We need a strong robot hand on a bench stand: three fingers and a thumb facing them. Our crews do remote handling in damaged buildings. We build and repair our own field gear, so they want to work out grips and train on a hand that they can also take apart themselves. About ten a year. It's a premium tool: force and trust in the grip come before price.

Each fingertip has to press with 150 N, also with the finger straight, and the hand has to hold 15 kg. If the power is cut, the grip must stay. Open hand to fist in 6 seconds or less, and every digit should swing sideways at least 15° each way. From middle fingertip to thumb tip, stretched out, stay within 350 mm. The stand may cover 130 by 200 mm of bench, and one person carries the lot, so 6.5 kg at most. It bolts to our trolley plates from below, through four M5 clearance holes on 75 by 125 mm. Our controller gives 24 V at up to 10 A for motors, which its stop circuit cuts, a small 24 V feed that stays on, and CAN. It works indoors and dry, but the test pieces shed some concrete dust.

We have a decent machine shop, sheet metal and welding, printers and an electronics bench. Outside we can get casting, moulding, gear cutting, grinding, heat treatment, coating and circuit boards.

# The design

**1. What 150 N asks of each joint**

I give each digit four joints: J1 swings it sideways, and J2, J3 and J4 bend it. The links are 19, 49 and 34 mm long, and the tip reaches 28.6 mm beyond J4. The pad's load point lies 19 mm beyond J4.

- J2, finger straight: 150 N × 102 mm = 15.3 N·m.
- J3 also drives the tip joint, which follows it at about 0.7:1 near straight: 150 N × (53 + 0.7 × 19) mm = 9.9 N·m.
- J1, with a quarter of 15 kg pulling sideways: 37 N × 121 mm = 4.5 N·m.

**2. Motors in the digits, not cords from behind**

Cords would make slim fingers. On a pulley of 12 mm radius, though, J2 needs 15.3 / 0.012 = 1.3 kN in the cord. A wire rope with a sound margin for that wants a far larger pulley, and its stretch would loosen a locked grip. So each digit carries its own bending drives: J2's behind its root, J3's along the back of its first link. All four digits share these modules.

**3. A ball screw and a separate lock for bending**

A plain self-locking screw would hold the grip for nothing, but passes on only some 30%. A 12 mm brushless motor gives 4.2 mN·m for short periods. Through a 125:1 reducer and lock at 68% that is 0.36 N·m. On a 1 mm lead, 30% leaves 0.36 × 2π / 0.001 × 0.3 ≈ 0.68 kN, and J2 needs 15.3 / 0.0118 = 1.3 kN.

So I use an 8 × 1 ball screw, and a no-back lock inside the gearmotor. At 66% for everything after the lock, the push is 1.48 kN at the peak and 0.95 kN continuously.

- J2: the shortest lever is 11.8 mm, with the finger straight, which gives 17 N·m peak and 11 continuous.
- J3: the shortest lever is 10.3 mm, also when straight, which gives 15 N·m peak and 10 continuous.

Motor and screw lie side by side, joined by 28-tooth gears of module 0.5. J2 has an idler between them. The nut floats in a hardened fork that slides on guides, so the guides and not the nut take the side force of the push links. Each screw has a needle thrust bearing on both sides of one wall, and a locknut takes out the play.

**4. No motor in the tip**

The gearmotor is 41 mm long and the tip link 28.6 mm, so a fourth motor has no place there. Two parallel bars, which cross from the front of the first link to the back of the tip core, bend J4 by 79.5° while J3 turns 90°. Their shortest lever is 3.9 mm: 150 × 19 / 3.9 / 2 = 365 N in each bar.

**5. Swinging a digit sideways**

A 360:1 gearmotor gives 1.5 mN·m × 360 × 0.6 = 0.32 N·m, and J1 needs 14 times that. One gear pair with a 12-tooth pinion would need a sector of 42 mm radius, while neighbouring axes stand 38 mm apart. Two stages, 42:12 and 58:12, give 16.9:1 and fit. With 10% lost in the teeth that is about 4.9 N·m; I rate it at 4.7.

Each root turns on two shoulder screws 91 mm apart, front and back. 150 N at the tip then loads each crosswise with 150 × 121 / 91 = 200 N, and the flange of the rear bush takes the 150 N along the axis. Pins in the back plate stop the swing at 21.5°.

**6. A palm frame that leaves the thumb free**

Palm plate and back plate are joined by two cheeks on a foot. The cheeks are arched, because the thumb swings out past their plane. The deck starts 68 mm behind the base's front edge, so the tip of the straight thumb swings past in front of it with 1.8 mm to spare.

Base, deck and posts are stainless steel, which puts the weight low. With 15 kg on fingers pointing forward, the load acts 54 mm ahead of the base: 147 × 54 / 145 / 2 = 27 N on each rear bench screw, without help from the weight.

**7. Small pins under high pressure**

The rocking pins of the bending joints run in steel-backed PTFE bushes, good for 140 MPa moving and 250 at rest. The J3 knuckle carries the push links' 0.96 kN and the bars' 0.69 kN on 4 × 6 mm: 69 MPa. Turning shafts and the J1 pivots get greased bronze bushes.

The first link and the tip core have thin ears and forks, so they are hardened stainless 420. The root yoke and middle link are bulkier and stay in 7075 aluminium, hard anodised because things slide or stop on them.

**8. Cables and current**

All twelve motors at their peak draw 8 × 0.9 + 4 × 0.7 = 10.0 A. One board behind the palm holds twelve drivers and four controllers. The controllers run on the feed that stays on.

Nine screened 3.2 mm cables hang free, and the eight that move with a digit have loops long enough for the joints' travel. All nine are clamped near the motor and again in a comb behind the board, so a tug doesn't reach the plugs. The thumb's two bending cables pass the back plate in a rounded acetal liner.

**Making ten a year**

No moulds or casting patterns pay at this number.

- Stand: plates milled from 304, posts turned from 303.
- Bracket, housings and palm parts: milled aluminium. The pivot housing's twelve bush seats are cut in one set-up, which holds the gear centres.
- First link and tip core: milled, hardened, then ground at their seats.
- Push links, coupler bars and crank plates: laser-cut 420, hardened, fits ground.
- Gears: 16MnCr5, turned or milled and then hobbed; the idlers are bronze.
- Forks: 42CrMo4, turned, milled, hardened and ground.
- Lids and cable keepers: laser-cut 5052 sheet.
- Pads, fingertip caps, comb and liner: milled acetal.
- Bought: 12 gearmotors, 8 ball screws, 16 needle thrust bearings, 64 lined bushes, screws, dowels and cables.

**Assembly and service**

1. Press in bushes and dowels.
2. Fit fork, screw and thrust bearings into each link. In the root, the outer bearing is laid in first, as the nose blocks its way later.
3. Add the housing with its motor, then gears and lid.
4. Pin the links together; add bars, push links and cranks.
5. Build the palm frame with spread gears and motors.
6. Slide each digit in from the edge until its sector meshes, and fit its two pivot screws. A digit comes out the same way, once comb, cables and board are off, because the board covers the rear pivot screws. The thumb is drawn out downward, so for it the hand first comes off its stand.
7. Fit board, comb and cables.
8. Lower the hand onto its stand, bolt it, and bolt the stand to the trolley.

**Check against the brief**

- 150 N at the fingertip: met for short periods only. With a straight finger J2 needs 15.3 N·m and has 17 at the peak; continuously it gives 11 / 0.102 = 108 N. The lock then keeps the grip. The efficiencies are to be tested. Missed where three fingers press on a straight thumb at full force: that overloads the thumb's J2 nut, as shown below.
- 15 kg: missed in an uneven grip, and to be tested in an even one. If the digits share it evenly, J1 has 4.7 N·m against 4.5, which is thin, and an uneven grip asks more of one digit. The motor needs this torque only to swing the load; at rest the lock and the gears after it bear it. So that the load isn't dropped, the largest share of one digit has to be worked out before release, and J1's locks and teeth made to bear it; the model below doesn't have them sized for that yet.
- Grip without power: every drive has a lock; its holding torque is to be tested.
- Freeing a caught hand: missed. The lock also holds a hand that is caught when the stop circuit cuts the motors, so each bending drive needs a release that opens the joint by hand without power; its place, and a guard against knocks that would drop the load, have to be worked out. The model below doesn't have this release yet, and it can't be released for making until it does.
- Fist in 6 s: met, 5.0 s at J2 and 4.1 s at J3. J2 needs 25 mm of screw travel in 5 s, or 37,500 rpm at the motor, near its rated 38,000.
- Sideways swing of 15°: met, 20°.
- Span of 350 mm: met, 311 mm.
- Stand of 130 × 200 mm: met, 110 × 170 mm.
- 6.5 kg: met on my estimate of 5.2 kg.
- Trolley holes: met, four M5 threads from below on 75 × 125 mm.
- 10 A: not shown. The peaks alone add up to 10.0 A, on assumed motor currents and without the drivers' losses, so the controllers must limit the total, and the draw has to be measured.
- Second feed and CAN: met, both come in by the same host cable as the motor supply.
- Taking apart: met for the three fingers, which come out whole on two screws each once the board is off. Missed for the thumb, which needs the stand off too: the two dowels between cheeks and foot sit flush in blind holes and can't be drawn. They must get a pull thread, or their holes must go right through the foot.
- Concrete dust: to be tested. The gears of the bending drives are enclosed, but the spread gears, ball screws and joints have no covers and need cleaning, and the greased ones fresh grease. Wipers for the ball nuts and a cover for the spread gears have to be added before release; neither is in the model yet.
- Price: not costed.

Three weak spots remain. A straight thumb against three fingers at full force would put 450 × 102 / 11.8 = 3.9 kN on a nut that bears 3.3 kN. In a bent fingertip grasp I estimate 2.6 kN. The straight grip at full force is missed until the thumb's J2 has a stronger nut; up to then the controllers must rule out a straight thumb against three fingers at full force. Standing free, the stand tips at an estimated 3 kg on one spread outer finger, so it's bolted down before any load. The gearmotor with its lock has to be made to order.

design.py (build123d, millimetres) builds the pieces and their assembly, and ends with product, the parts list, where each made piece names the folder of its shop programs. Part 1 of 3:

FILE: design.py
"""Four-finger high-force robot hand on its bench stand: 16 joints, 12 self-locking drives."""

import math
from collections import defaultdict

from build123d import *


# Stand. The origin lies under the middle of the base's front edge.
STAND_W, BASE_L, DECK_Y, PLATE_T, PLATE_R = 110, 170, 68, 10, 3
POST_D, POST_L, POST_INSET, POST_CHAMFER, POST_THREAD = 17, 60, 10, 0.5, 10
DECK_Z = 2 * PLATE_T + POST_L
POSTS = [(s * (STAND_W / 2 - POST_INSET), y) for y in (DECK_Y + POST_INSET, BASE_L - POST_INSET) for s in (-1, 1)]
BENCH_HOLES, BENCH_THREAD = [(s * 37.5, y) for y in (20, 145) for s in (-1, 1)], 6.5  # M5 from below: the stand is bolted down before the hand takes a load

# Bracket: a foot, two arched cheeks and a ribbed back plate, in the product's frame.
PALM_Y, PALM_Z, PALM_T = 47, 200, 3
CHEEK_X, CHEEK_T, CHEEK_TOP, CHEEK_FRONT = 33, 5, 208.5, 101.5
ARCH_CROWN, ARCH_FLANK = (63.5, 165, 30), (CHEEK_FRONT - 60, 143.5, 60)  # centre y, z and radius
BACK_Y, BACK_T, BACK_HALF = 141, 5, 35
BACK_WING = [(BACK_HALF, 169, 3), (41, 169, 2), (41, 197, 10), (53.5, 218, 4), (51.5, 231, 4), (43, 239, 5), (31, 239, 5), (24, 233, 8)]
FLANGE_X, FLANGE_Y, FLANGE_Z = 22, 64.6, 192  # inner flange that carries palm plate and motor plate
FLANGE_WAIST, FLANGE_TAPER = 56, 4.5  # behind this it narrows between the spread wheels
RIB_X, RIB_Y, RIB_Z = 27, BACK_Y - 8, 152  # inner rib that carries the back plate
FOOT_Y, FOOT_T, TOE_HALF, BLOCK_X, BLOCK_TOP = 82, 5, 36, 21.5, 112.5
BLOCK_EDGE = 1.5  # the thumb's cable passes this edge at full spread
CHEEK_GROOVE = 119  # where the right spread motor's cable leaves the bracket
TOE_SCREWS = [(s * 30, 91) for s in (-1, 1)]
HEEL_SCREWS = [(s * 27, 128) for s in (-1, 1)]  # from under the deck
CHEEK_SCREWS, CHEEK_DOWEL = [(110.5, 107), (129.5, 107)], (110.5, 96)
FOOT_DOWEL_DEPTH, FOOT_THREAD = 6, 6.5
RIB_SCREWS = [(30.5, 160), (30.5, 203)]
BACK_SCREWS = [(s * x, z) for x, z in (*RIB_SCREWS, (27, 100)) for s in (-1, 1)]
BACK_DOWEL = (30.5, 190)
STOP_PINS, STOP_PIN_OUT = [(s * 5, -8.96) for s in (-1, 1)], 4.4  # from each J1 axis: the yoke meets them at 21.5 degrees, where its encoder is homed
WINDOW_HALF, WINDOW_H, WINDOW_R, WINDOW_PITCH, WINDOW_Z, WINDOWS = 24, 11, 3.5, 18, 111.5, 3
# The thumb's cables slide in a liner in the lowest window: its opening, the radii of its front and rear lips, and its flange
LINER_HALF, LINER_H, LINER_LIPS, LINER_PLAY = 22, 7, (1.5, 3), 0.1
LINER_FLANGE, LINER_T, LINER_SCREWS = (31, 8), 2.5, (-28, 28)

# Palm. Places are x and z from its centre; each digit has its J1 axis and its rest direction.
DIGITS = {"left": (-37.5, 31, -45), "middle": (0, 25, 0), "right": (37.5, 31, 45), "thumb": (0, -25, 180)}
POSE = {"left": (0, 20, 6), "middle": (3, 20, 8), "right": (0, 21, 9), "thumb": (-3, 30, 3)}
SPREAD, BEND, TIP_FORCE = 20, 90, 150
PALM_HALF, PALM_TOP, PALM_BOTTOM, PALM_WAIST, PALM_CHIN = 44, 37.7, -26, 1, 28
LOBE_HALF, LOBE_END = 3.8, 10.3
PIVOT_SCREWS, PIVOT_HOLE_D = [(0, 7.2), (-7, -7), (7, -7)], 6.2
PALM_DOWEL, PALM_SCREWS = (34, 4), [(26, 4.5), (34, -3.5)]
CHEEK_DOWEL_DEPTH, PALM_THREAD = 5.6, 5.8
MOTOR_PLATE_T, MOTOR_PLATE_SCREW, MOTOR_PLATE_DOWEL, FLANGE_HOLES = 3.3, (24.8, 0), (29.5, 0), 6
PIVOT_HOUSING_T, PIVOT_BUSH_D, BUSH_FLANGE_D, BUSH_FLANGE_T, PIVOT_HEAD_ROOM = 3.3, 6, 8, 0.6, 8.2
PIVOT_WASHER_D, PIVOT_WASHER_T = 8, 1  # under each rear pivot screw's head: it bridges the bush, and leads the digit's pull into the back plate
FRONT_FLOAT, REAR_FLOAT = 0.4, 0.1  # a digit's end play each way at its two pivot bushes: the rear one locates it
BOARD_W, BOARD_H, BOARD_T, BOARD_Z, BOARD_GAP = 90, 65, 1.6, 207.5, 5
BOARD_HOLES = [(x, z) for x in (-22.5, 22.5) for z in (-9, 9)]
LEAD_WINDOWS, LEAD_W, LEAD_H = (-22.5, 22.5), 12, 6.4  # let the spread motors' leads through back plate and board
AXES = ["thumb J3", "right J1", "middle J1", "left J1", "thumb J1", "thumb J2", "right J3", "middle J3", "right J2", "middle J2", "left J2", "left J3"]
INNER_LEADS = ["thumb J1", "middle J1", "left J1"]  # these stay inside the bracket; all other cables hang free, and are screened
SILVER = "#c8c8c4 plastic"  # screened cable in a clear jacket
SOCKET_PITCH, SOCKET_ROW, SOCKET_H, SUPPLY_SOCKET, SUPPLY_SOCKET_H = 15, 28.5, 4.3, (-39, 0), 15  # on the board
CABLE_D, LEAD_D, HOST_CABLE_D, CABLE_GRIP = 3.2, 2.2, 5, 0.2  # CABLE_GRIP: how much narrower a notch is than the jacket that it holds
COMB, COMB_T, COMB_GAP, COMB_RIM = (-33.5, 28.5), 3, 35, 3.5  # takes the cables' pull off the plugs, and ends beside the host's
HOST_SEAT = (COMB[0] + COMB_RIM, SUPPLY_SOCKET[1])
KEEPER_L, KEEPER_W, KEEPER_SCREWS, KEEPER_THREAD = 15.5, 5, (-5, 5), 3.6  # a strap that squeezes a cable into its groove
BOOT_D, BOOT_SQUEEZE, BOOT_R, BOOT_BEND = 4.6, 0.4, 10, 40  # the rubber boot in which a J3 cable leaves its finger
BOOT_NECK, BOOT_FLANGE = (4.8, 1.7), (6.6, 1.1)  # width and length of its square neck, and of the flange that lies behind the wall

# Bought units
MOTOR_D, MOTOR_L, MOTOR_PILOT, MOTOR_PILOT_L, MOTOR_BOLTS, MOTOR_WALL = 12, 41, 5, 1, 9.5, 1.5
LOCK_L, WINDING_L, SPREAD_WINDING_L, ENCODER_L = 5, 24, 18, 3  # the reducer fills the rest
SHAFT_D, SHAFT_FLAT, SHAFT_L, SPREAD_SHAFT_L, LEAD_EXIT = 3, 1, 4.8, 5.3, 1.8
THRUST_D, THRUST_WASHER_T, CAGE_T, SCREW_END = 14, 1, 2, 5.8  # AS 0414, AXK 0414, and the M4 end beyond them
COLLAR_T, INNER_COLLAR_T = 2.5, 1.5  # the needles run on these: the outer one bears the grip, the inner one only opens the finger
THRUST_T, INNER_THRUST_T = (THRUST_WASHER_T + CAGE_T + collar for collar in (COLLAR_T, INNER_COLLAR_T))
SCREW_D, SCREW_LEAD, SCREW_FLOAT, NUT_D, NUT_L, NUT_FLATS = 8, 1, 0.4, 14, 20, 12  # SCREW_FLOAT: the gear end's shoulder stands clear of its bush
NUT_TAIL = 8  # from the middle of the nut's flats to its end at the gears
PIN_D, LINK_PIN_D, BUSH_D, RUN, CLOSE_RUN = 4, 3, 5.5, 0.04, 0.03  # play of a gear, slide or joint, and of a collar or spigot
PIVOT_SHOULDER, PIVOT_THREAD, PIVOT_HEAD_T, LINK_SHOULDER, LINK_THREAD = 12, 4, 2, 7, 3
KNUCKLE_SHOULDER, KNUCKLE_THREAD, SHOULDER_HEAD_D = 8, 3, 6
CLINCH_D, SPACER_FLATS, SPACER_STUD, SPACER_THREAD, BOARD_HOLE_D = 4.2, 5, 6, 8, 3.2  # M3 standoffs: self-clinching under the board, hexagon over it
TIGHT, GROUND_TIGHT = 0.02, 0.01  # how much under size the hole is that holds an m6 dowel: reamed in aluminium, ground in steel
KEY_D, KEY_SLIP, KEY_L = LINK_PIN_D + GROUND_TIGHT, LINK_PIN_D + 2 * GROUND_TIGHT, 8  # oversize dowels that carry torque, and the holes that slip over them
KEY_SEAT = KEY_D - TIGHT  # holds one in aluminium
BUSH_PRESS, BUSH_PLAY, JOINT_PLAY = 0.03, 0.08, 0.05  # play of shafts and of the J1 pivots; a bush's bore closes by 0.025 when it is pressed in

# Gears
MODULE, GEAR_T, BACKLASH = 0.5, 3, 0.04
GEAR_Z, IDLER_Z, PINION_Z, WHEEL_Z, SECTOR_Z, PINION_SHIFT = 28, 18, 12, 42, 58, 0.3
GEAR_SPAN, IDLER_SPAN = MODULE * GEAR_Z, MODULE * (GEAR_Z + IDLER_Z) / 2
WHEEL_SPAN, SPREAD_SPAN = MODULE * (PINION_Z + WHEEL_Z) / 2, MODULE * (PINION_Z + SECTOR_Z) / 2
GEAR_ROOM, IDLER_ROOM, POCKET_T, WALL_T, LID_T, GEAR_FLOAT = 7.9, 5.4, 3.6, 4, 1.21, 0.3
CASE_T = POCKET_T + WALL_T
SECTOR_TEETH, SECTOR_T, SECTOR_BORE, SECTOR_THREAD, SECTOR_SCREWS = 12, 5.2, 6, 4.5, [(-5, 3), (5, 3)]
SECTOR_DOWEL, SECTOR_DOWEL_DEPTH = (0, 7), 4.6
# Anticlockwise on the palm: how far each pinion lies off its digit's line, and the way from it to its motor
SPREAD_TRAINS = {"left": (0, -48), "middle": (0, -50), "right": (0, 228), "thumb": (42, 207)}
PINION_Y, PINION_T, JOURNAL_L = 6.5, 6, 3.2  # PINION_Y: the shafts' front shoulders, from the palm's face
HUB_D, HUB_FLATS, WHEEL_HUB_D, WHEEL_L, SOCKET_DEPTH, SOCKET_PILOT = 5, 4.2, 8, 4.9, 4.5, SHAFT_D / 2 + SHAFT_FLAT
HUB_BUSH_D, HUB_BUSH_L = 6.5, 2.2
GEAR_HOLES, WHEEL_HOLES, SECTOR_HOLE = (3, 4, 5), (4, 6.7, 7), (6.5, 8)  # lightening holes: diameter, radius of their circle, and number

# A digit's links: x across, y toward its back, z along it. Pairs are (y, z).
HALF, LINK_HALF, LINK_T, GAP = 9, 10.5, 3.04, 0.2
PUSH_T, PUSH_WAIST, EYE_R, CRANK_R, EYE_PIN_D, EYE_BUSH_D = 3.04, 4, 4.8, 4.5, 5, 7
COUPLER_R, COUPLER_BUSH_D, SHORT_BUSH_L = 3.5, 4.5, 3
CARRIER_T, CARRIER_BASE, CARRIER_TIPS, CARRIER_EDGE = 8, 10, 4, 0.5  # the fork reaches so far to either side of the screw's axis
TRUNNION_END, CLIP_T, NUT_FLOAT = 14, 0.6, 0.3
LINK_SEAT = LINK_SHOULDER - LINK_T - 0.3  # the coupler screw's shoulder seats, and leaves the bar free
PUSH_X = HALF + GAP  # inner face of the push links
EAR_X, EAR_T = 12.45, 3
CLIP_GROOVE = (PUSH_X + PUSH_T + 0.1, 0.7, 3.2)  # start, width and diameter, for DIN 6799 3.2
CRANK_THREAD, CRANK_PITCH, CRANK_RELIEF, PIN_HEAD_D, PIN_HEAD_T, PIN_SOCKET = 6, 0.5, (5.3, 0.8), 7.4, 1.3, (2.5, 2.2)  # PIN_SOCKET: key and depth
# The cup round each thrust wall: its rim stops the fork, and two dowels in it place the housing
NUT_ROOM, CUP_DEPTH, CUP_TOP, CUP_DOWELS, CUP_DOWEL_IN, CUP_DOWEL_OUT = 14.5, 12.9, 9.6, [(-6.5, 7.2), (6.5, 7.2)], 5.5, 4.5
CUP_DOWEL_SLIP, LONG_DOWEL_L = KEY_D + TIGHT, 18

# Root yoke, from J1 at the palm's face
J2 = (1, 19)
ROOT_FRONT, ROOT_REAR = 12, BACK_Y - PALM_Y - BUSH_FLANGE_T - REAR_FLOAT
ROOT_SCREW_Z, ROOT_CASE, BASE_THREAD = 13.5, 84.8, 46.2  # ball screw's axis, the gear case's inner face, and from there to the thrust collar
ROOT_WALL = (ROOT_CASE - BASE_THREAD - INNER_THRUST_T - WALL_T, ROOT_CASE - BASE_THREAD - INNER_THRUST_T)
ROOT_RIM, ROOT_GUIDE, SPINE_TOP = ROOT_WALL[1] + CUP_DEPTH, ROOT_SCREW_Z + CARRIER_TIPS + RUN, ROOT_SCREW_Z - CARRIER_BASE - RUN
THRUST_FLOOR, PIVOT_BLOCK = ROOT_SCREW_Z - THRUST_D / 2 - 0.3, 4.5
WAIST, WAIST_HALF, CUP_FOOT = (23, 80), 6.5, 8
SPINE_POCKET, SPINE_WALL, SPINE_SKIN = (33, 77), 2.7, 3  # the spine is a channel, open below
WHEEL_RELIEF, WHEEL_RELIEF_END = ((3.5, -PIVOT_BLOCK), (HALF, 3)), 16.5  # the lower corners give way to the spread wheels
NOSE_Y, NOSE_LOW, NOSE_TOP, LUG_X, LUG_R, LUG_BACK = 5, 11.2, 26.2, 4, 4.2, 10
LUG_STEP, STEP_R = (5.8, 21.5), 1.3  # x and z: the lugs give way to the tongue's bar
NOSE_STOP, NOSE_FOOT = (7, 9.6), 22  # the land on which the proximal link's cross bar stops at 0 degrees, and the foot of the slope behind it
LOCKNUT_ROOM, LOCKNUT_SLOT = 4.3, 13.2
LUG_FACE = EAR_X - 0.1
KNUCKLE_SEAT = KNUCKLE_SHOULDER - EAR_T - GAP  # the knuckle screw's shoulder seats, and leaves the ear free
ROOT_BOSS = ROOT_FRONT - SECTOR_T
PIVOT_HEADS = (PALM_T - BUSH_FLANGE_T - FRONT_FLOAT, BACK_Y - PALM_Y + PIVOT_HOUSING_T + PIVOT_WASHER_T + REAR_FLOAT)
# End, direction and depth of each pivot screw's seat; the shoulder stops on the floor
PIVOT_SEATS = [(ROOT_BOSS, -1, PIVOT_HEADS[0] + PIVOT_SHOULDER - ROOT_BOSS), (ROOT_REAR, 1, ROOT_REAR + PIVOT_SHOULDER - PIVOT_HEADS[1])]
TONGUE_T, TONGUE_BAR_T, TONGUE_TIP, TONGUE_SCREWS = 3, 1.2, 2.6, [(-3.6, 23.8), (3.6, 23.8)]
ROOT_MOTOR_Z = ROOT_SCREW_Z + 2 * IDLER_SPAN
ROOT_FOOT_SCREWS = [(s * 5.6, ROOT_CASE + WALL_T / 2) for s in (-1, 1)]
BLOCK_FRONT, BLOCK_CHIN, BLOCK_PEAK, BLOCK_STEP, BLOCK_LOW = 52, 28, 56, 78, 46.5
BLOCK_HOLLOW, HOLLOW_HALF, HOLLOW_TOP, HOLLOW_R = (54, 76), 6.8, 51.5, 5.7  # the housing is hollow round its motor, open toward the screw
FLUTES, FLUTE_Z, FLUTE_PITCH, FLUTE_W, FLUTE_DEPTH = 4, 36, 5.4, 2.6, 0.5
ROOT_LID_SCREWS = [(s * 6.4, 28.8) for s in (-1, 1)]
BASE_PUSH_L, LEAD_GROOVE, LEAD_SLOT, LEAD_SLOT_END, KEEPER_Y = 62.2, CABLE_D - CABLE_GRIP, 2.1, 59.5, 70

# Proximal link, from J2
J3, BASE_CRANK, COUPLER_ROOT = (6.5, 49), (14.8, 8.4), (3, 45.6)
EAR_R, KNUCKLE_R, KNUCKLE_START, SLOT_HALF, SLOT_END = 4.5, 6, 43.2, 3.15, 13.7
KNUCKLE_STEP = (1.3, 48.5)  # a flat on the knuckle's front, and where it starts
WEB = (3.5, 9)  # front and back of the plate under the pad
RAIL_HEAD = 40  # from here the rail on its back is as wide as the knuckle, whose slot it bridges
CROSS_BAR = (10.5, 17.5)
FINGER_SCREW_Y, FINGER_CASE, MIDDLE_THREAD, WALL_FRONT = 22, 13.6, 40.4, 14.3
FINGER_WALL = (FINGER_CASE + MIDDLE_THREAD + INNER_THRUST_T, FINGER_CASE + MIDDLE_THREAD + INNER_THRUST_T + WALL_T)
FINGER_RIM, FINGER_GUIDE, RAIL_TOP = FINGER_WALL[0] - CUP_DEPTH, FINGER_SCREW_Y + CARRIER_TIPS + RUN, FINGER_SCREW_Y - CARRIER_BASE - RUN
FINGER_MOTOR_Y, FINGER_LEAD, MOTOR_CHANNEL = FINGER_SCREW_Y + GEAR_SPAN, FINGER_CASE - WALL_T + MOTOR_WALL + MOTOR_L - LEAD_EXIT, 4.3
BOOT_NOTCH = BOOT_NECK[0] - BOOT_SQUEEZE
FINGER_END, FINGER_SHOULDER, FINGER_BACK = FINGER_LEAD + BOOT_NOTCH / 2, FINGER_SCREW_Y + CUP_TOP + GAP, FINGER_MOTOR_Y + HALF
CLAMP_T, CLAMP_EAVES, CLAMP_RIDGE, CLAMP_SCREWS, CLAMP_RECESS = 1.6, 2.1, 4.5, [(-7, 39.8), (7, 39.8)], 2.1  # the roof over the motor's end, which clamps the boot
FOOT_SCREW_Z, FOOT_SCREW_SINK, FOOT_TOP = 15.2, 2.6, 14.5
FINGER_LID_SCREWS = [(s * 6.8, FINGER_SCREW_Y + GEAR_SPAN / 2) for s in (-1, 1)]
PAD, PAD_CHAMFER = (18, 42.7), 0.8
PAD_SCREWS, PAD_KEY_D, PAD_KEY_T = [(6, 24.5), (-6, 36.5)], 5.5, 3.5  # x and z: beside the ball screw, where a key reaches them
MIDDLE_PUSH_L = 21.3
HOUSING_EDGE, HOUSING_CORNER, HOUSING_LEDGE = 1.5, 4.5, 6  # the bevel along the housing's back edges; it widens so far from the end

# Middle link, from J3
J4, MIDDLE_CRANK = (-1, 34), (11.5, -6.1)
CROSS, CROSS_FACE, CROSS_BACK, CROSS_FALL, TONGUE_HALF = (12.5, 26.2), -5.5, 6.5, 0.8, 3  # CROSS_FALL: the arms slope back so far
HORN_X, HORN_TOP, HORN_HEEL, HORN_Z, CRANK_T = 7.3, 13, 14.2, (10.5, 24), 3.04  # at 0 degrees the horns' heels stop in two notches of the thrust wall
CRANK_SCREW, CRANK_DOWELS = (9.8, 17.25), [(9.8, 13), (9.8, 21.5)]

# Distal core and cap, from J4
COUPLER_TIP, FORK_HALF, FORK_R, FORK_ROOT = (3.5, -4), 8.5, 4.2, 4.8
CAP_Z, TANG_HALF, TANG_T, TANG_END, CAP_PIN = 5.5, 7, 8.4, 18, (-1.5, 14)
CAP_POCKET, TANG_SLOT = TANG_END - CAP_Z + 0.3, 8
CAP_ROWS = [  # height, half width, front, back, front radius, back radius
    (0, 11.7, -10.2, 12.7, 4, 7), (2, 11.65, -10.15, 12.6, 4.1, 7.1), (4.5, 11.55, -10.1, 12.5, 4.2, 7.1), (7, 11.45, -10.05, 12.3, 4.4, 7.2),
    (10, 11.3, -9.95, 12.05, 4.6, 7.3), (13.5, 10.9, -9.7, 11.4, 4.9, 7.3), (16.7, 10.1, -9.2, 10.3, 5.1, 7), (19.4, 8.7, -8.2, 8.6, 5, 6.3),
    (21.4, 6.6, -6.4, 6.4, 4.4, 4.9), (22.6, 4.3, -4.3, 4, 3.1, 3.3), (23.1, 2.2, -2.4, 2, 1.7, 1.7)]
COUPLER_L = math.dist((J3[0] + J4[0] + COUPLER_TIP[0], J3[1] + J4[1] + COUPLER_TIP[1]), COUPLER_ROOT)

ALU, STRONG_ALU, SHEET_ALU = "aluminium 6061-T6", "aluminium 7075-T6", "aluminium 5052-H32"
STAINLESS = "stainless steel 420"
PLATE_STEEL, BAR_STEEL = "stainless steel 304", "stainless steel 303"
ALLOY, GEAR_STEEL, RACE_STEEL = "alloy steel 42CrMo4", "case-hardening steel 16MnCr5", "bearing steel 100Cr6"
BRONZE, ACETAL = "phosphor bronze", "acetal (POM)"
PITCH = {1.6: 0.35, 2: 0.4, 2.5: 0.45, 3: 0.5, 4: 0.7, 5: 0.8}
CLEAR = {1.6: 1.8, 2: 2.2, 2.5: 2.7, 3: 3.4, 5: 5.5}
HEAD = {1.6: 3.2, 2: 4.1, 2.5: 4.8, 3: 6, 5: 9.5}  # counterbores
SUNK_HEAD = {1.6: 3.6, 2: 4.5}  # countersinks
LEAD_IN = 0.3
X, Y, Z = Vector(1, 0, 0), Vector(0, 1, 0), Vector(0, 0, 1)
ON_BASE = (Align.CENTER, Align.CENTER, Align.MIN)


# Sketch and feature helpers
def belt(*wheels):
    """The face inside a belt laid anticlockwise round circles (x, y, r); r < 0 is a hollow, no r a corner."""
    wheels = [(Vector(w[0], w[1]), w[2] if len(w) > 2 else 0) for w in wheels]
    normals = []
    for (a, ra), (b, rb) in zip(wheels, wheels[1:] + wheels[:1]):
        normals.append((b - a).normalized().rotate(Axis.Z, -math.degrees(math.acos((ra - rb) / (b - a).length))))
    edges = []
    for k, (centre, r) in enumerate(wheels):
        before, after, (ahead, r_ahead) = normals[k - 1], normals[k], wheels[(k + 1) % len(wheels)]
        if r and (before - after).length > 1e-6:
            edges.append(Edge.make_tangent_arc(centre + before * r, before.rotate(Axis.Z, 90), centre + after * r))
        if (ahead + after * r_ahead - centre - after * r).length > 1e-6:
            edges.append(Edge.make_line(centre + after * r, ahead + after * r_ahead))
    return Face(Wire(edges))


def outline(*corners):
    """A polygon of corners (x, y), each rounded if it has a third number."""
    if sum(a[0] * b[1] - a[1] * b[0] for a, b in zip(corners, corners[1:] + corners[:1])) < 0:
        corners = corners[::-1]
    wheels = []
    for k, corner in enumerate(corners):
        here, r = Vector(*corner[:2]), corner[2] if len(corner) > 2 else 0
        back, on = ((Vector(*corners[i % len(corners)][:2]) - here).normalized() for i in (k - 1, k + 1))
        centre = here + (back + on).normalized() * (r / math.sin(math.radians(back.get_angle(on)) / 2)) if r else here
        wheels.append((centre.X, centre.Y, math.copysign(r, on.cross(back).Z)))
    return belt(*wheels)


def rectangle(x0, x1, y0, y1, r=0):
    return outline((x0, y0, r), (x1, y0, r), (x1, y1, r), (x0, y1, r))


def both_sides(*right):
    """The corners of a symmetric outline, from those of its right half."""
    return (*right, *((-c[0], *c[1:]) for c in reversed(right)))


def turned(point, angle, about=(0, 0)):
    """A point (x, y) turned anticlockwise, then moved to `about`."""
    c, s = math.cos(math.radians(angle)), math.sin(math.radians(angle))
    return about[0] + point[0] * c - point[1] * s, about[1] + point[0] * s + point[1] * c


def on_digit(digit, point):
    """Where a point (across, along) of a digit at rest lies on the palm."""
    x, z, rest = DIGITS[digit]
    return turned(point, -rest, (x, z))


def across(sketch, x0, x1, mode=Mode.ADD):
    """Extrudes a side view (y, z) from x0 to x1."""
    extrude(Plane.YZ.offset(min(x0, x1)) * sketch, abs(x1 - x0), dir=X, mode=mode)


def backward(sketch, y0, y1, mode=Mode.ADD):
    """Extrudes a front view (x, z) from y0 to y1."""
    extrude(Plane.XZ.offset(-y0) * sketch, y1 - y0, dir=Y, mode=mode)


def upward(sketch, z0, z1, mode=Mode.ADD):
    """Extrudes a plan (x, y) from z0 to z1."""
    extrude(Plane.XY.offset(z0) * sketch, z1 - z0, dir=Z, mode=mode)


def mouths(points, out):
    """Places on a face that looks along `out`."""
    return Locations(*(Plane(origin=p, z_dir=out) for p in points))


def bore(points, out, d, depth):
    with mouths(points, out):
        Cylinder(d / 2, depth, align=(Align.CENTER, Align.CENTER, Align.MAX), mode=Mode.SUBTRACT)


def seat(points, out, d, depth):
    """A fitting hole with a lead-in."""
    bore(points, out, d, depth)
    with mouths(points, out):
        Cone(d / 2, d / 2 + LEAD_IN, LEAD_IN, align=(Align.CENTER, Align.CENTER, Align.MAX), mode=Mode.SUBTRACT)


def tapped(points, out, m, depth):
    """A blind thread, with the tap drill two pitches deeper."""
    bore(points, out, m, depth)
    bore(points, out, m - PITCH[m], depth + 2 * PITCH[m])


def counterbored(points, out, m, sink, depth):
    bore(points, out, CLEAR[m], depth)
    bore(points, out, HEAD[m], sink)


def countersunk(points, out, m, depth):
    with mouths(points, out):
        CounterSinkHole(CLEAR[m] / 2, SUNK_HEAD[m] / 2, depth, 90)


def spun(*profile):
    """Revolves a half section (r, z) about the z axis."""
    revolve(Plane.XZ * outline(*profile), Axis.Z)


def teeth(count, shift=0.0):
    """An involute wheel of 20 degrees with a tooth on +x."""
    pitch, angle = MODULE * count / 2, math.radians(20)
    base, tip, root = pitch * math.cos(angle), pitch + MODULE * (1 + shift), pitch - MODULE * (1.25 - shift)
    involute = lambda r: math.tan(math.acos(min(base / r, 1))) - math.acos(min(base / r, 1))
    half = lambda r: (MODULE * (math.pi / 2 + 2 * shift * math.tan(angle)) - BACKLASH) / (2 * pitch) + involute(pitch) - involute(r)
    at = lambda r, a: Vector(r * math.cos(a), r * math.sin(a))
    start, edges = max(base, root), []
    flank = (start, (2 * start + tip) / 3, tip)
    for k in range(count):
        a, step = 2 * math.pi * k / count, 2 * math.pi / count
        for side in (-1, 1):
            edges.append(Edge.make_three_point_arc(*(at(r, a + side * half(r)) for r in flank)))
            if root < base:
                edges.append(Edge.make_line(at(root, a + side * half(base)), at(base, a + side * half(base))))
        edges.append(Edge.make_three_point_arc(at(tip, a - half(tip)), at(tip, a), at(tip, a + half(tip))))
        edges.append(Edge.make_three_point_arc(at(root, a + half(start)), at(root, a + step / 2), at(root, a + step - half(start))))
    face = Face(Wire(edges))
    return face if face.normal_at().Z > 0 else -face


def tip_radius(count, shift=0.0):
    return MODULE * (count / 2 + 1 + shift)


def hole_circle(radius, count):
    return [turned((radius, 0), 360 * k / count) for k in range(count)]


def lighten(d, radius, count):
    """A ring of holes through a gear's web."""
    bore([(x, y, 0) for x, y in hole_circle(radius, count)], -Z, d, GEAR_T)


def flatted(play=0.0):
    """Section of the 3 mm shafts; the flat looks along +x."""
    r, flat = (SHAFT_D + play) / 2, SHAFT_FLAT + play / 2
    edge = math.sqrt(r * r - flat * flat)
    return Face(Wire([Edge.make_three_point_arc((flat, edge), (-r, 0), (flat, -edge)), Edge.make_line((flat, -edge), (flat, edge))]))


def double_flatted(play=0.0):
    """Section of the spread wheel's seat; the flats look along x."""
    r, flat = (HUB_D + play) / 2, (HUB_FLATS + play) / 2
    edge = math.sqrt(r * r - flat * flat)
    ends = [Edge.make_three_point_arc((s * flat, s * edge), (0, s * r), (-s * flat, s * edge)) for s in (-1, 1)]
    return Face(Wire([*ends, *(Edge.make_line((s * flat, -s * edge), (s * flat, s * edge)) for s in (-1, 1))]))


def motor_seat(centre, out):
    """Pilot hole and two sunk screws for a gearmotor behind a wall."""
    bore([centre], out, MOTOR_PILOT, MOTOR_WALL)
    countersunk([Vector(centre) + X * (s * MOTOR_BOLTS / 2) for s in (-1, 1)], out, 1.6, MOTOR_WALL)


def spread_places(digit):
    """Where a digit's spread pinion and its motor stand on the palm."""
    aside, toward = SPREAD_TRAINS[digit]
    pinion = on_digit(digit, turned((0, -SPREAD_SPAN), aside))
    return pinion, turned((WHEEL_SPAN, 0), toward, pinion)


# Stand and bracket
def make_base_plate():
    with BuildPart() as part:
        upward(rectangle(-STAND_W / 2, STAND_W / 2, 0, BASE_L, PLATE_R), 0, PLATE_T)
        counterbored([(x, y, 0) for x, y in POSTS], -Z, 5, 5.5, PLATE_T)
        tapped([(x, y, 0) for x, y in BENCH_HOLES], -Z, 5, BENCH_THREAD)
    return part.part


def make_post():
    with BuildPart() as part:
        Cylinder(POST_D / 2, POST_L, align=ON_BASE)
        chamfer(part.edges().filter_by(GeomType.CIRCLE), POST_CHAMFER)
        tapped([(0, 0, 0)], -Z, 5, POST_THREAD)
        tapped([(0, 0, POST_L)], Z, 5, POST_THREAD)
    return part.part


def make_deck_plate():
    with BuildPart() as part:
        upward(rectangle(-STAND_W / 2, STAND_W / 2, DECK_Y, BASE_L, PLATE_R), 0, PLATE_T)
        counterbored([(x, y, PLATE_T) for x, y in POSTS], Z, 5, 5.5, PLATE_T)
        bore([(x, y, PLATE_T) for x, y in TOE_SCREWS], Z, 5, PLATE_T)  # M5
        counterbored([(x, y, 0) for x, y in HEEL_SCREWS], -Z, 5, 5.5, PLATE_T)
    return part.part


def make_foot():
    with BuildPart() as part:
        toe = CHEEK_FRONT - 3
        upward(outline(*both_sides((TOE_HALF, FOOT_Y, 2), (TOE_HALF, toe - 4), (CHEEK_X, toe, 6), (CHEEK_X, BACK_Y))), DECK_Z, DECK_Z + FOOT_T)
        for s in (-1, 1):
            across(outline((CHEEK_FRONT, DECK_Z), (BACK_Y, DECK_Z), (BACK_Y, BLOCK_TOP), (CHEEK_FRONT + BLOCK_EDGE, BLOCK_TOP), (CHEEK_FRONT, BLOCK_TOP - BLOCK_EDGE)), s * BLOCK_X, s * CHEEK_X)
            bore([(s * CHEEK_X, y, z) for y, z in CHEEK_SCREWS], X * s, 5, CHEEK_X - BLOCK_X)  # M5
            seat([(s * CHEEK_X, *CHEEK_DOWEL)], X * s, 4 - TIGHT, FOOT_DOWEL_DEPTH)
        bore([(x, y, DECK_Z + FOOT_T) for x, y in TOE_SCREWS], Z, CLEAR[5], FOOT_T)
        tapped([(x, y, DECK_Z) for x, y in HEEL_SCREWS], -Z, 5, 10)
        tapped([(x, BACK_Y, z) for x, z in BACK_SCREWS if z < BLOCK_TOP], Y, 3, FOOT_THREAD)
    return part.part


def cheek():
    """As it stands on the right."""
    front, outer = PALM_Y + PALM_T, CHEEK_X + CHEEK_T
    (y1, z1, r1), (y2, z2, r2) = ARCH_CROWN, ARCH_FLANK
    with BuildPart() as part:
        across(belt((CHEEK_FRONT, DECK_Z), (BACK_Y, DECK_Z), (BACK_Y, CHEEK_TOP), (front, CHEEK_TOP), (front, FLANGE_Z), (y1, z1, -r1), (y2, z2, -r2)), CHEEK_X, outer)
        across(outline((front, FLANGE_Z), (FLANGE_WAIST, FLANGE_Z), (FLANGE_Y, FLANGE_Z + FLANGE_TAPER), (FLANGE_Y, CHEEK_TOP - FLANGE_TAPER),
                       (FLANGE_WAIST, CHEEK_TOP), (front, CHEEK_TOP)), FLANGE_X, CHEEK_X)
        across(rectangle(RIB_Y, BACK_Y, RIB_Z, CHEEK_TOP), RIB_X, CHEEK_X)
        bore([(outer, y, z) for y, z in CHEEK_SCREWS], X, CLEAR[5], CHEEK_T)
        seat([(outer, *CHEEK_DOWEL)], X, 4, CHEEK_T)
        seat([(PALM_DOWEL[0], front, PALM_Z + PALM_DOWEL[1])], -Y, 6 - TIGHT, CHEEK_DOWEL_DEPTH)
        tapped([(x, front, PALM_Z + z) for x, z in PALM_SCREWS], -Y, 2, PALM_THREAD)
        tapped([(MOTOR_PLATE_SCREW[0], FLANGE_Y, PALM_Z + MOTOR_PLATE_SCREW[1])], Y, 3, FLANGE_HOLES)
        seat([(MOTOR_PLATE_DOWEL[0], FLANGE_Y, PALM_Z + MOTOR_PLATE_DOWEL[1])], Y, 2 - TIGHT, FLANGE_HOLES)
        bore([(x, BACK_Y, z) for x, z in RIB_SCREWS], Y, 3, BACK_Y - RIB_Y)  # M3
        seat([(BACK_DOWEL[0], BACK_Y, BACK_DOWEL[1])], Y, 3 - TIGHT, BACK_Y - RIB_Y)
    return part.part


def make_right_cheek():
    half = (CABLE_D + CABLE_GRIP) / 2
    with BuildPart() as part:
        add(cheek())
        across(rectangle(CHEEK_GROOVE - half, CHEEK_GROOVE + half, CHEEK_TOP - LEAD_GROOVE, CHEEK_TOP + LEAD_GROOVE, STEP_R), CHEEK_X, CHEEK_X + CHEEK_T, Mode.SUBTRACT)
        tapped([(CHEEK_X + CHEEK_T / 2, CHEEK_GROOVE + y, CHEEK_TOP) for y in KEEPER_SCREWS], Z, 1.6, KEEPER_THREAD)
    return part.part


def make_left_cheek():
    with BuildPart() as part:
        add(cheek())
        mirror(about=Plane.YZ, mode=Mode.REPLACE)
    return part.part


def lead_window(x, y):
    return rectangle(x - LEAD_W / 2, x + LEAD_W / 2, y - LEAD_H / 2, y + LEAD_H / 2, 3)


def stop_pins():
    return [(x, PALM_Z + z) for x, z in (on_digit(digit, p) for digit in DIGITS for p in STOP_PINS)]


def make_back_plate():
    rear = BACK_Y + BACK_T
    with BuildPart() as part:
        backward(outline(*both_sides((BACK_HALF, DECK_Z), *BACK_WING)), BACK_Y, rear)
        for k in range(WINDOWS):  # the cross ribs stand between these
            middle = WINDOW_Z + k * WINDOW_PITCH
            backward(rectangle(-WINDOW_HALF, WINDOW_HALF, middle - WINDOW_H / 2, middle + WINDOW_H / 2, WINDOW_R), BACK_Y, rear, Mode.SUBTRACT)
        bore([(x, rear, WINDOW_Z) for x in LINER_SCREWS], Y, 2, BACK_T)  # M2
        for x in LEAD_WINDOWS:
            backward(lead_window(x, BOARD_Z), BACK_Y, rear, Mode.SUBTRACT)
        seat([(x, BACK_Y, PALM_Z + z) for x, z, _ in DIGITS.values()], -Y, PIVOT_BUSH_D, BACK_T)
        seat([(x, rear, PALM_Z + z) for x, z, _ in DIGITS.values()], Y, PIVOT_HEAD_ROOM, BACK_T - PIVOT_HOUSING_T)
        seat([(x, BACK_Y, z) for x, z in stop_pins()], -Y, 4 - TIGHT, BACK_T)
        bore([(x, rear, z) for x, z in BACK_SCREWS], Y, CLEAR[3], BACK_T)
        seat([(s * BACK_DOWEL[0], BACK_Y, BACK_DOWEL[1]) for s in (-1, 1)], -Y, 3, BACK_T)
        bore([(x, rear, BOARD_Z + z) for x, z in BOARD_HOLES], Y, CLINCH_D, BACK_T)
    return part.part


def make_window_liner():
    """Its flange lies on z = 0, behind the back plate; its collar reaches through, so that no cable touches metal."""
    w, h, (wide, high), front = WINDOW_HALF - LINER_PLAY, WINDOW_H / 2 - LINER_PLAY, LINER_FLANGE, LINER_PLAY - BACK_T
    with BuildPart() as part:
        upward(rectangle(-w, w, -h, h, WINDOW_R), front, 0)
        chamfer(part.faces().sort_by(Axis.Z)[0].edges(), LEAD_IN)
        upward(rectangle(-wide, wide, -high, high, WINDOW_R), 0, LINER_T)
        upward(rectangle(-LINER_HALF, LINER_HALF, -LINER_H / 2, LINER_H / 2, 3), front, LINER_T, Mode.SUBTRACT)
        for end, radius in zip((0, -1), LINER_LIPS):
            fillet(part.faces().filter_by(Plane.XY).sort_by(Axis.Z)[end].inner_wires()[0].edges(), radius)
        bore([(x, 0, LINER_T) for x in LINER_SCREWS], Z, CLEAR[2], LINER_T)
    return part.part


def make_cable_keeper():
    with BuildPart() as part:
        upward(rectangle(-KEEPER_L / 2, KEEPER_L / 2, -KEEPER_W / 2, KEEPER_W / 2, 1.5), 0, LID_T)
        countersunk([(x, 0, LID_T) for x in KEEPER_SCREWS], Z, 1.6, LID_T)
    return part.part


# Palm: origin at the centre of its face
def make_palm_plate():
    lobe = lambda digit, side: (*on_digit(digit, (side * LOBE_HALF, LOBE_END)), 1.5)
    with BuildPart() as part:
        backward(outline(*both_sides(
            lobe("thumb", -1), (5.4, PALM_BOTTOM, 3.5), (PALM_CHIN, PALM_BOTTOM, 1), (PALM_HALF, PALM_WAIST, 1), (PALM_HALF, 31.3, 4),
            lobe("right", 1), lobe("right", -1), (38.2, PALM_TOP, 4), (24, PALM_TOP, 1), (18.5, 26.5, 6.5), (5.4, 26.5, 4.5), lobe("middle", 1))), 0, PALM_T)
        pivots = [(x, PALM_T, z) for x, z, _ in DIGITS.values()]
        bore(pivots, Y, PIVOT_HOLE_D, PALM_T)
        bore(pivots, Y, BUSH_FLANGE_D + RUN, BUSH_FLANGE_T + 0.1)  # the flanges of the pivot bushes place the pivot housing
        screws = [on_digit(digit, p) for digit in DIGITS for p in PIVOT_SCREWS] + [(s * x, z) for x, z in PALM_SCREWS for s in (-1, 1)]
        counterbored([(x, 0, z) for x, z in screws], -Y, 2, 2, PALM_T)
        seat([(s * PALM_DOWEL[0], 0, PALM_DOWEL[1]) for s in (-1, 1)], -Y, 6, PALM_T)
    return part.part


def make_pivot_housing():
    """Holds the front bushes of the four digits and of their gears, at the gears' centre distances."""
    screws = {digit: [on_digit(digit, p) for p in PIVOT_SCREWS] for digit in DIGITS}
    (top, inner, outer), (chin, beside_chin, _) = screws["right"], screws["thumb"]
    right = [(24.2, 7, -3.3), (*outer, 2.6), (*top, 3), (*inner, 2.6), (14, 27, -6.5)]
    left = [(-x, z, r) for x, z, r in reversed(right)]
    with BuildPart() as part:
        backward(belt((*chin, 3), (*beside_chin, 2.6), *right, (*screws["middle"][0], 3), *left,
                      (-24.2, -6.5, -3.3), (*spread_places("thumb")[1], 4.5), (-10.5, -27.5, -4)), 0, PIVOT_HOUSING_T)
        seat([(x, 0, z) for x, z, _ in DIGITS.values()], -Y, PIVOT_BUSH_D, PIVOT_HOUSING_T)
        seat([(x, 0, z) for digit in DIGITS for x, z in spread_places(digit)], -Y, BUSH_D, PIVOT_HOUSING_T)
        bore([(x, 0, z) for digit in DIGITS for x, z in screws[digit]], -Y, 2, PIVOT_HOUSING_T)  # M2
    return part.part


def make_motor_plate():
    """Holds the four spread motors and the rear bushes of their gears."""
    pinions, motors = zip(*map(spread_places, DIGITS))
    left, _, right, _ = pinions
    edge = CHEEK_X - 0.5
    with BuildPart() as part:
        backward(belt((edge - 2, -2, 2), (edge - 4, 12, 4), (*right, 4.5), (14, 19.5, -4), (-14, 19.5, -4), (*left, 4.5), (4 - edge, 12, 4), (2 - edge, -2, 2),
                      (*motors[3], 7), (-9, -24, -7.5)), 0, MOTOR_PLATE_T)
        seat([(x, 0, z) for x, z in pinions], -Y, BUSH_D, MOTOR_PLATE_T)
        seat([(x, 0, z) for x, z in motors], -Y, HUB_BUSH_D, HUB_BUSH_L)
        bore([(x, 0, z) for x, z in motors], -Y, MOTOR_PILOT, MOTOR_PLATE_T)
        bore([(x + s * MOTOR_BOLTS / 2, 0, z) for x, z in motors for s in (-1, 1)], -Y, CLEAR[1.6], MOTOR_PLATE_T)
        bore([(s * MOTOR_PLATE_SCREW[0], 0, MOTOR_PLATE_SCREW[1]) for s in (-1, 1)], -Y, CLEAR[3], MOTOR_PLATE_T)
        seat([(s * MOTOR_PLATE_DOWEL[0], 0, MOTOR_PLATE_DOWEL[1]) for s in (-1, 1)], -Y, 2, MOTOR_PLATE_T)
    return part.part


def make_driver_board():
    with BuildPart() as part:
        upward(rectangle(-BOARD_W / 2, BOARD_W / 2, -BOARD_H / 2, BOARD_H / 2, 2), 0, BOARD_T)
        for x in LEAD_WINDOWS:
            upward(lead_window(x, 0), 0, BOARD_T, Mode.SUBTRACT)
        bore([(x, y, BOARD_T) for x, y in BOARD_HOLES], Z, BOARD_HOLE_D, BOARD_T)
    return part.part


def socket_place(k):
    """Motor sockets on the board: the lower row first, each row from the hand's right."""
    return SOCKET_PITCH * (2.5 - k % 6), SOCKET_ROW * (1 if k < 6 else -1)


def comb_place(k):
    """The cables' seats lie in the order of their sockets, closer together."""
    first, last = COMB[1] - COMB_RIM, COMB[0] + COMB_RIM
    return first + (last - first) * (k % 6) / 5, socket_place(k)[1]


def make_cable_comb():
    """Stands over the board; each free cable and the host's is pushed through a narrow throat into its seat."""
    edge = SOCKET_ROW + COMB_RIM
    seats = [(comb_place(k), CABLE_D, 90 if k < 6 else -90) for k, axis in enumerate(AXES) if axis not in INNER_LEADS]
    with BuildPart() as part:
        upward(rectangle(*COMB, -edge, edge, 1), 0, COMB_T)
        upward(rectangle(-18, 18, -22, 22, 4), 0, COMB_T, Mode.SUBTRACT)
        for (x, y), d, angle in (*seats, (HOST_SEAT, HOST_CABLE_D, 180)):
            bore([(x, y, COMB_T)], Z, d - CABLE_GRIP, COMB_T)
            upward(Pos(x, y) * Rot(0, 0, angle) * rectangle(0, 2 * d, -0.4 * d, 0.4 * d), 0, COMB_T, Mode.SUBTRACT)
        bore([(x, y, COMB_T) for x, y in BOARD_HOLES], Z, CLEAR[3], COMB_T)
    return part.part


# Root
def make_root_yoke():
    low, (w0, w1), cup_top, stop = -PIVOT_BLOCK, ROOT_WALL, ROOT_SCREW_Z + CUP_TOP, J2[1] + CROSS_BAR[0]
    (relief_x, _), (_, relief_z) = WHEEL_RELIEF
    with BuildPart() as part:
        across(outline(
            (ROOT_FRONT, low), (ROOT_REAR, low), (ROOT_REAR, SPINE_TOP), (ROOT_RIM, SPINE_TOP), (ROOT_RIM, cup_top), (w1 + 2, cup_top), (w0, cup_top - 1.6), (w0, THRUST_FLOOR),
            (NOSE_FOOT, THRUST_FLOOR, 4), (NOSE_STOP[1], stop), (NOSE_STOP[0], stop), (NOSE_Y, NOSE_TOP), (NOSE_Y, NOSE_LOW), (ROOT_FRONT, NOSE_LOW)), -HALF, HALF)
        for s in (-1, 1):
            across(outline((WAIST[0], low), (WAIST[1], low), (WAIST[1], CUP_FOOT), (w0, CUP_FOOT), (w0, stop), (WAIST[0], stop)), s * WAIST_HALF, s * HALF, Mode.SUBTRACT)
            backward(outline((s * relief_x, low), (s * HALF, low), (s * HALF, relief_z)), ROOT_FRONT, WHEEL_RELIEF_END, Mode.SUBTRACT)
            across(belt((*J2, LUG_R), (LUG_BACK, J2[1] - LUG_R), (LUG_BACK, J2[1] + LUG_R)), s * LUG_X, s * LUG_FACE)
        backward(rectangle(-LUG_STEP[0], LUG_STEP[0], LUG_STEP[1], stop, STEP_R), J2[0] - LUG_R, NOSE_Y, Mode.SUBTRACT)
        sides = part.faces().sort_by(Axis.X)
        chamfer([*sides[0].edges(), *sides[-1].edges()], LEAD_IN)  # the ears slide over these
        for s in (-1, 1):
            bore([(s * LUG_FACE, *J2)], X * s, 3, LUG_FACE - LUG_X)  # M3
            seat([(s * LUG_FACE, *J2)], X * s, PIN_D, KNUCKLE_SEAT)
        with mouths([(0, ROOT_FRONT, 0)], -Y):  # centres the sector
            Cylinder((SECTOR_BORE - CLOSE_RUN) / 2, SECTOR_T, align=ON_BASE)
        for y, s, sunk in PIVOT_SEATS:
            tapped([(0, y, 0)], Y * s, 3, sunk + PIVOT_THREAD + 0.8)
            seat([(0, y, 0)], Y * s, PIN_D, sunk)
        seat([(SECTOR_DOWEL[0], ROOT_FRONT, SECTOR_DOWEL[1])], -Y, KEY_SEAT, SECTOR_DOWEL_DEPTH)
        tapped([(x, ROOT_FRONT, z) for x, z in SECTOR_SCREWS], -Y, 2, SECTOR_THREAD)
        tapped([(x, NOSE_Y, z) for x, z in TONGUE_SCREWS], -Y, 2, 3.5)
        seat([(0, NOSE_Y, J2[1])], -Y, 2, 4)
        upward(rectangle(-LOCKNUT_ROOM, LOCKNUT_ROOM, LOCKNUT_SLOT, w0, 2.1), ROOT_SCREW_Z - LOCKNUT_ROOM, stop, Mode.SUBTRACT)
        upward(rectangle(SPINE_WALL - WAIST_HALF, WAIST_HALF - SPINE_WALL, *SPINE_POCKET, 3.3), low, SPINE_TOP - SPINE_SKIN, Mode.SUBTRACT)
        bore([(0, ROOT_RIM, ROOT_SCREW_Z)], Y, NUT_ROOM, CUP_DEPTH)
        seat([(0, w1, ROOT_SCREW_Z)], Y, BUSH_D, WALL_T)
        seat([(x, ROOT_RIM, ROOT_SCREW_Z + z) for x, z in CUP_DOWELS], Y, KEY_SEAT, CUP_DOWEL_IN + 0.6)
        bore([(x, y, low) for x, y in ROOT_FOOT_SCREWS], -Z, CLEAR[2.5], SPINE_TOP - low)
    return part.part


def make_root_tongue():
    """Carries on the palm's lobe to a round tip; the bar that it is screwed on by is set back."""
    foot, end, bar = NOSE_LOW - GAP, LUG_STEP[0] - GAP, LUG_STEP[1] + GAP
    with BuildPart() as part:
        upward(outline(*both_sides((TONGUE_TIP - GAP, foot), (TONGUE_TIP - GAP, bar, STEP_R), (end, bar, STEP_R), (end, NOSE_TOP, STEP_R))), 0, TONGUE_BAR_T)
        upward(belt((-LOBE_HALF, foot), (LOBE_HALF, foot), (0, J2[1] + 0.8, TONGUE_TIP)), 0, TONGUE_T)
        bore([(x, y, TONGUE_T) for x, y in TONGUE_SCREWS], Z, CLEAR[2], TONGUE_T)
        bore([(0, J2[1], TONGUE_T)], Z, 2, TONGUE_T)
    return part.part

def sector_blank(digit):
    """A spread sector before its teeth are cut; they lie toward its pinion, which for a finger is toward -y."""
    half, tip, aside = 180 * SECTOR_TEETH / SECTOR_Z, tip_radius(SECTOR_Z, -PINION_SHIFT), SPREAD_TRAINS[digit][0]
    at_radius = lambda r, s: turned((0, -r), aside + s * half)
    shoulder, crown = (SECTOR_SCREWS[1][0] + 3.2, 4.5, 2), (2, SECTOR_DOWEL[1] + 3.2, 2)
    with BuildPart() as part:
        upward(outline(*both_sides(shoulder, crown), *[(-shoulder[0], 0, 2)] * (aside > 0), (*at_radius(tip - 3, -1), 3.3), at_radius(1.5 * tip, -1), at_radius(1.5 * tip, 1), (*at_radius(tip - 3, 1), 3.3)), 0, SECTOR_T)
        Cylinder(tip, SECTOR_T, align=ON_BASE, mode=Mode.INTERSECT)
        seat([(0, 0, 0)], -Z, SECTOR_BORE, SECTOR_T)
        seat([(*SECTOR_DOWEL, 0)], -Z, KEY_SLIP, SECTOR_T)
        counterbored([(x, y, SECTOR_T) for x, y in SECTOR_SCREWS], Z, 2, 2.1, SECTOR_T)
        bore([(*turned((0, -SECTOR_HOLE[1]), aside), 0)], -Z, SECTOR_HOLE[0], SECTOR_T)
    return part.part


def sector(digit):
    blank = sector_blank(digit)
    with BuildPart() as part:
        add(blank)
        upward(Rot(0, 0, SPREAD_TRAINS[digit][0]) * teeth(SECTOR_Z, -PINION_SHIFT), 0, SECTOR_T, Mode.INTERSECT)
    return part.part


def make_spread_sector():
    return sector("middle")


def make_thumb_sector():
    return sector("thumb")


def journal(start, way):
    """A 4 mm end of a spread shaft, from its shoulder along z."""
    r, end = PIN_D / 2, start + way * JOURNAL_L
    spun((0, start), (r, start), (r, end - way * LEAD_IN), (r - LEAD_IN, end), (0, end))


def make_spread_pinion():
    """Cut on its shaft, which runs in a bush at each end and carries the spread wheel on two flats."""
    with BuildPart() as part:
        upward(teeth(PINION_Z, PINION_SHIFT), 0, PINION_T)
        upward(double_flatted(), PINION_T, PINION_T + WHEEL_L)
        journal(0, -1)
        journal(PINION_T + WHEEL_L, 1)
    return part.part


def make_spread_wheel():
    with BuildPart() as part:
        upward(teeth(WHEEL_Z, -PINION_SHIFT), 0, GEAR_T)
        Cylinder(WHEEL_HUB_D / 2, WHEEL_L, align=ON_BASE)
        upward(double_flatted(RUN), 0, WHEEL_L, Mode.SUBTRACT)
        lighten(*WHEEL_HOLES)
    return part.part


def motor_pinion_spans():
    """Start and end of the motor pinion's teeth, and the end of its hub, from its front shoulder."""
    return PINION_T - GAP, PINION_T + GEAR_T + GAP, FLANGE_Y - PALM_Y + MOTOR_PLATE_T - MOTOR_PILOT_L - 0.1 - PINION_Y


def make_motor_pinion():
    """Runs in two bushes of its own; the motor's shaft only slips into its socket and turns it."""
    start, end, hub = motor_pinion_spans()
    r = HUB_D / 2
    with BuildPart() as part:
        spun((0, 0), (r, 0), (r, hub - LEAD_IN), (r - LEAD_IN, hub), (0, hub))
        upward(teeth(PINION_Z, PINION_SHIFT), start, end)
        journal(0, -1)
        upward(flatted(RUN), hub - SOCKET_DEPTH, hub, Mode.SUBTRACT)
        bore([(SHAFT_FLAT - SOCKET_PILOT / 2, 0, hub)], Z, SOCKET_PILOT, SOCKET_DEPTH + 1)  # room for the broach's chips
    return part.part


def make_drive_gear():
    with BuildPart() as part:
        upward(teeth(GEAR_Z), 0, GEAR_T)
        upward(flatted(RUN), 0, GEAR_T, Mode.SUBTRACT)
        lighten(*GEAR_HOLES)
    return part.part


def make_idler_gear():
    with BuildPart() as part:
        upward(teeth(IDLER_Z), 0, POCKET_T - GAP)
        bore([(0, 0, 0)], -Z, LINK_PIN_D + RUN, POCKET_T - GAP)
    return part.part


def case_plan(first, last):
    """Outline of a gear case and its lid, over gears at `first` and `last`."""
    return rectangle(-HALF, HALF, first - HALF, last + HALF, 2)


def root_housing(flutes):
    rear = ROOT_CASE + CASE_T
    floor, idler = rear - POCKET_T, ROOT_SCREW_Z + IDLER_SPAN
    with BuildPart() as part:
        across(outline((ROOT_CASE, SPINE_TOP), (rear, SPINE_TOP), (rear, BLOCK_LOW), (BLOCK_STEP, BLOCK_LOW), (BLOCK_STEP, BLOCK_PEAK), (BLOCK_FRONT, BLOCK_PEAK),
                       (ROOT_RIM, BLOCK_CHIN), (ROOT_RIM, ROOT_GUIDE), (ROOT_CASE, ROOT_GUIDE, 4)), -HALF, HALF)
        bore([(0, ROOT_RIM, ROOT_SCREW_Z)], -Y, NUT_ROOM, ROOT_CASE - ROOT_RIM)  # the fork slides on the lands beside this groove
        for s in (-1, 1):
            for k in range(flutes):
                z = FLUTE_Z + k * FLUTE_PITCH
                across(rectangle(0, 2 * rear, z - FLUTE_W / 2, z + FLUTE_W / 2), s * (HALF - FLUTE_DEPTH), s * HALF, Mode.SUBTRACT)
        bore([(0, rear, ROOT_SCREW_Z), (0, rear, ROOT_MOTOR_Z)], Y, 2 * GEAR_ROOM, POCKET_T)
        bore([(0, rear, idler)], Y, 2 * IDLER_ROOM, POCKET_T)
        seat([(0, floor, idler)], Y, LINK_PIN_D - TIGHT, 7.2)
        motor_seat((0, floor, ROOT_MOTOR_Z), Y)
        bore([(0, floor - MOTOR_WALL, ROOT_MOTOR_Z)], Y, MOTOR_D + 0.1, floor)
        seat([(0, floor, ROOT_SCREW_Z)], Y, BUSH_D, WALL_T)
        seat([(x, ROOT_RIM, ROOT_SCREW_Z + z) for x, z in CUP_DOWELS], -Y, CUP_DOWEL_SLIP, CUP_DOWEL_OUT + 1)
        tapped([(x, rear, z) for x, z in ROOT_LID_SCREWS], Y, 1.6, 4.5)
        tapped([(x, y, SPINE_TOP) for x, y in ROOT_FOOT_SCREWS], -Z, 2.5, 6.9)
        upward(rectangle(-HOLLOW_HALF, HOLLOW_HALF, *BLOCK_HOLLOW, HOLLOW_R), ROOT_SCREW_Z, HOLLOW_TOP, Mode.SUBTRACT)
        upward(rectangle(-LEAD_GROOVE / 2, LEAD_GROOVE / 2, 0, rear), BLOCK_PEAK - LEAD_GROOVE, BLOCK_PEAK, Mode.SUBTRACT)  # holds the motor's cable
        upward(rectangle(-LEAD_SLOT, LEAD_SLOT, 0, LEAD_SLOT_END, 2), ROOT_MOTOR_Z, BLOCK_PEAK, Mode.SUBTRACT)
        bore([(x, KEEPER_Y, BLOCK_PEAK) for x in KEEPER_SCREWS], Z, 1.6, BLOCK_PEAK - HOLLOW_TOP)  # M1.6
    return part.part


def make_root_housing():
    return root_housing(0)


def make_fluted_root_housing():
    """For the two outer fingers."""
    return root_housing(FLUTES)


def make_root_lid():
    with BuildPart() as part:
        upward(case_plan(ROOT_SCREW_Z, ROOT_MOTOR_Z), 0, LID_T)
        countersunk([(x, y, LID_T) for x, y in ROOT_LID_SCREWS], Z, 1.6, LID_T)
    return part.part


def make_nut_carrier():
    """A fork with its trunnions on z and the screw along x. The nut floats in its slot, so that the guides alone take the links' side force."""
    r, (groove, width, floor), edge = EYE_PIN_D / 2, CLIP_GROOVE, CARRIER_EDGE
    half = [(r, groove), (floor / 2, groove), (floor / 2, groove + width), (r, groove + width), (r, TRUNNION_END - LEAD_IN), (r - LEAD_IN, TRUNNION_END), (0, TRUNNION_END)]
    slot = NUT_FLATS / 2 + 0.1
    with BuildPart() as part:
        across(rectangle(-CARRIER_BASE, CARRIER_TIPS, -HALF, HALF), -CARRIER_T / 2, CARRIER_T / 2)
        chamfer(part.edges().filter_by(Axis.Z), edge)
        spun(*half, *((r, -z) for r, z in reversed(half)))
        across(rectangle(-NUT_D / 2 - NUT_FLOAT, CARRIER_TIPS + slot, -slot, slot, 3.3), -CARRIER_T / 2, CARRIER_T / 2, Mode.SUBTRACT)
    return part.part


def collar(thickness):
    """The turning race of a needle thrust bearing, stiff enough to back the whole track."""
    with BuildPart() as part:
        Cylinder(THRUST_D / 2, thickness, align=ON_BASE)
        bore([(0, 0, thickness)], Z, PIN_D + CLOSE_RUN, thickness)
    return part.part


def make_thrust_collar():
    return collar(COLLAR_T)


def make_inner_collar():
    return collar(INNER_COLLAR_T)


def push_link(length):
    """Two eyes and a narrow shank, with a fillet at each of the four joins."""
    blend, side = 2.5, PUSH_WAIST / 2
    along = math.sqrt((EYE_R + blend) ** 2 - (side + blend) ** 2) + 0.1
    with BuildPart() as part:
        upward(belt((0, 0, EYE_R), (along, -side - blend, -blend), (length - along, -side - blend, -blend),
                    (length, 0, EYE_R), (length - along, side + blend, -blend), (along, side + blend, -blend)), 0, PUSH_T)
        seat([(0, 0, PUSH_T), (length, 0, PUSH_T)], Z, EYE_BUSH_D, PUSH_T)
    return part.part


def make_base_push_link():
    return push_link(BASE_PUSH_L)


def make_middle_push_link():
    return push_link(MIDDLE_PUSH_L)


def coupler_plan():
    """Its ends are round, and its back swells toward the middle link's horns."""
    return belt((0, 0, COUPLER_R), (COUPLER_L - 8, -0.8, 3.2), (COUPLER_L, 0, COUPLER_R), (11, 1.2, 4))


def make_coupler_bar():
    with BuildPart() as part:
        upward(coupler_plan(), 0, LINK_T)
        seat([(0, 0, LINK_T), (COUPLER_L, 0, LINK_T)], Z, COUPLER_BUSH_D, LINK_T)
    return part.part


def crank_journal():
    """Half section (r, z) of the crank pin's end, which carries a push link; the head's underside is at z = 0."""
    r, end = EYE_PIN_D / 2, PUSH_X + 0.05 - EAR_X - EAR_T
    return [(r - LEAD_IN, end), (r, end + LEAD_IN), (r, -EAR_T)]


def make_crank_pin():
    """Screwed into its crank until the head clamps."""
    (relief, width), (key, depth), journal = CRANK_RELIEF, PIN_SOCKET, crank_journal()
    r, head, root = CRANK_THREAD / 2, PIN_HEAD_D / 2, relief / 2
    with BuildPart() as part:
        spun((0, journal[0][1]), *journal, (root, -EAR_T), (r, r - root - EAR_T), (r, -width), (root, -width), (root, 0),
             (head, 0), (head, PIN_HEAD_T - LEAD_IN), (head - LEAD_IN, PIN_HEAD_T), (0, PIN_HEAD_T))
        with BuildSketch(Plane.XY.offset(PIN_HEAD_T)):
            RegularPolygon(key / 2, 6, major_radius=False)
        extrude(amount=-depth, mode=Mode.SUBTRACT)
        bore([(0, 0, PIN_HEAD_T)], Z, key + 0.1, depth + 0.4)
    return part.part
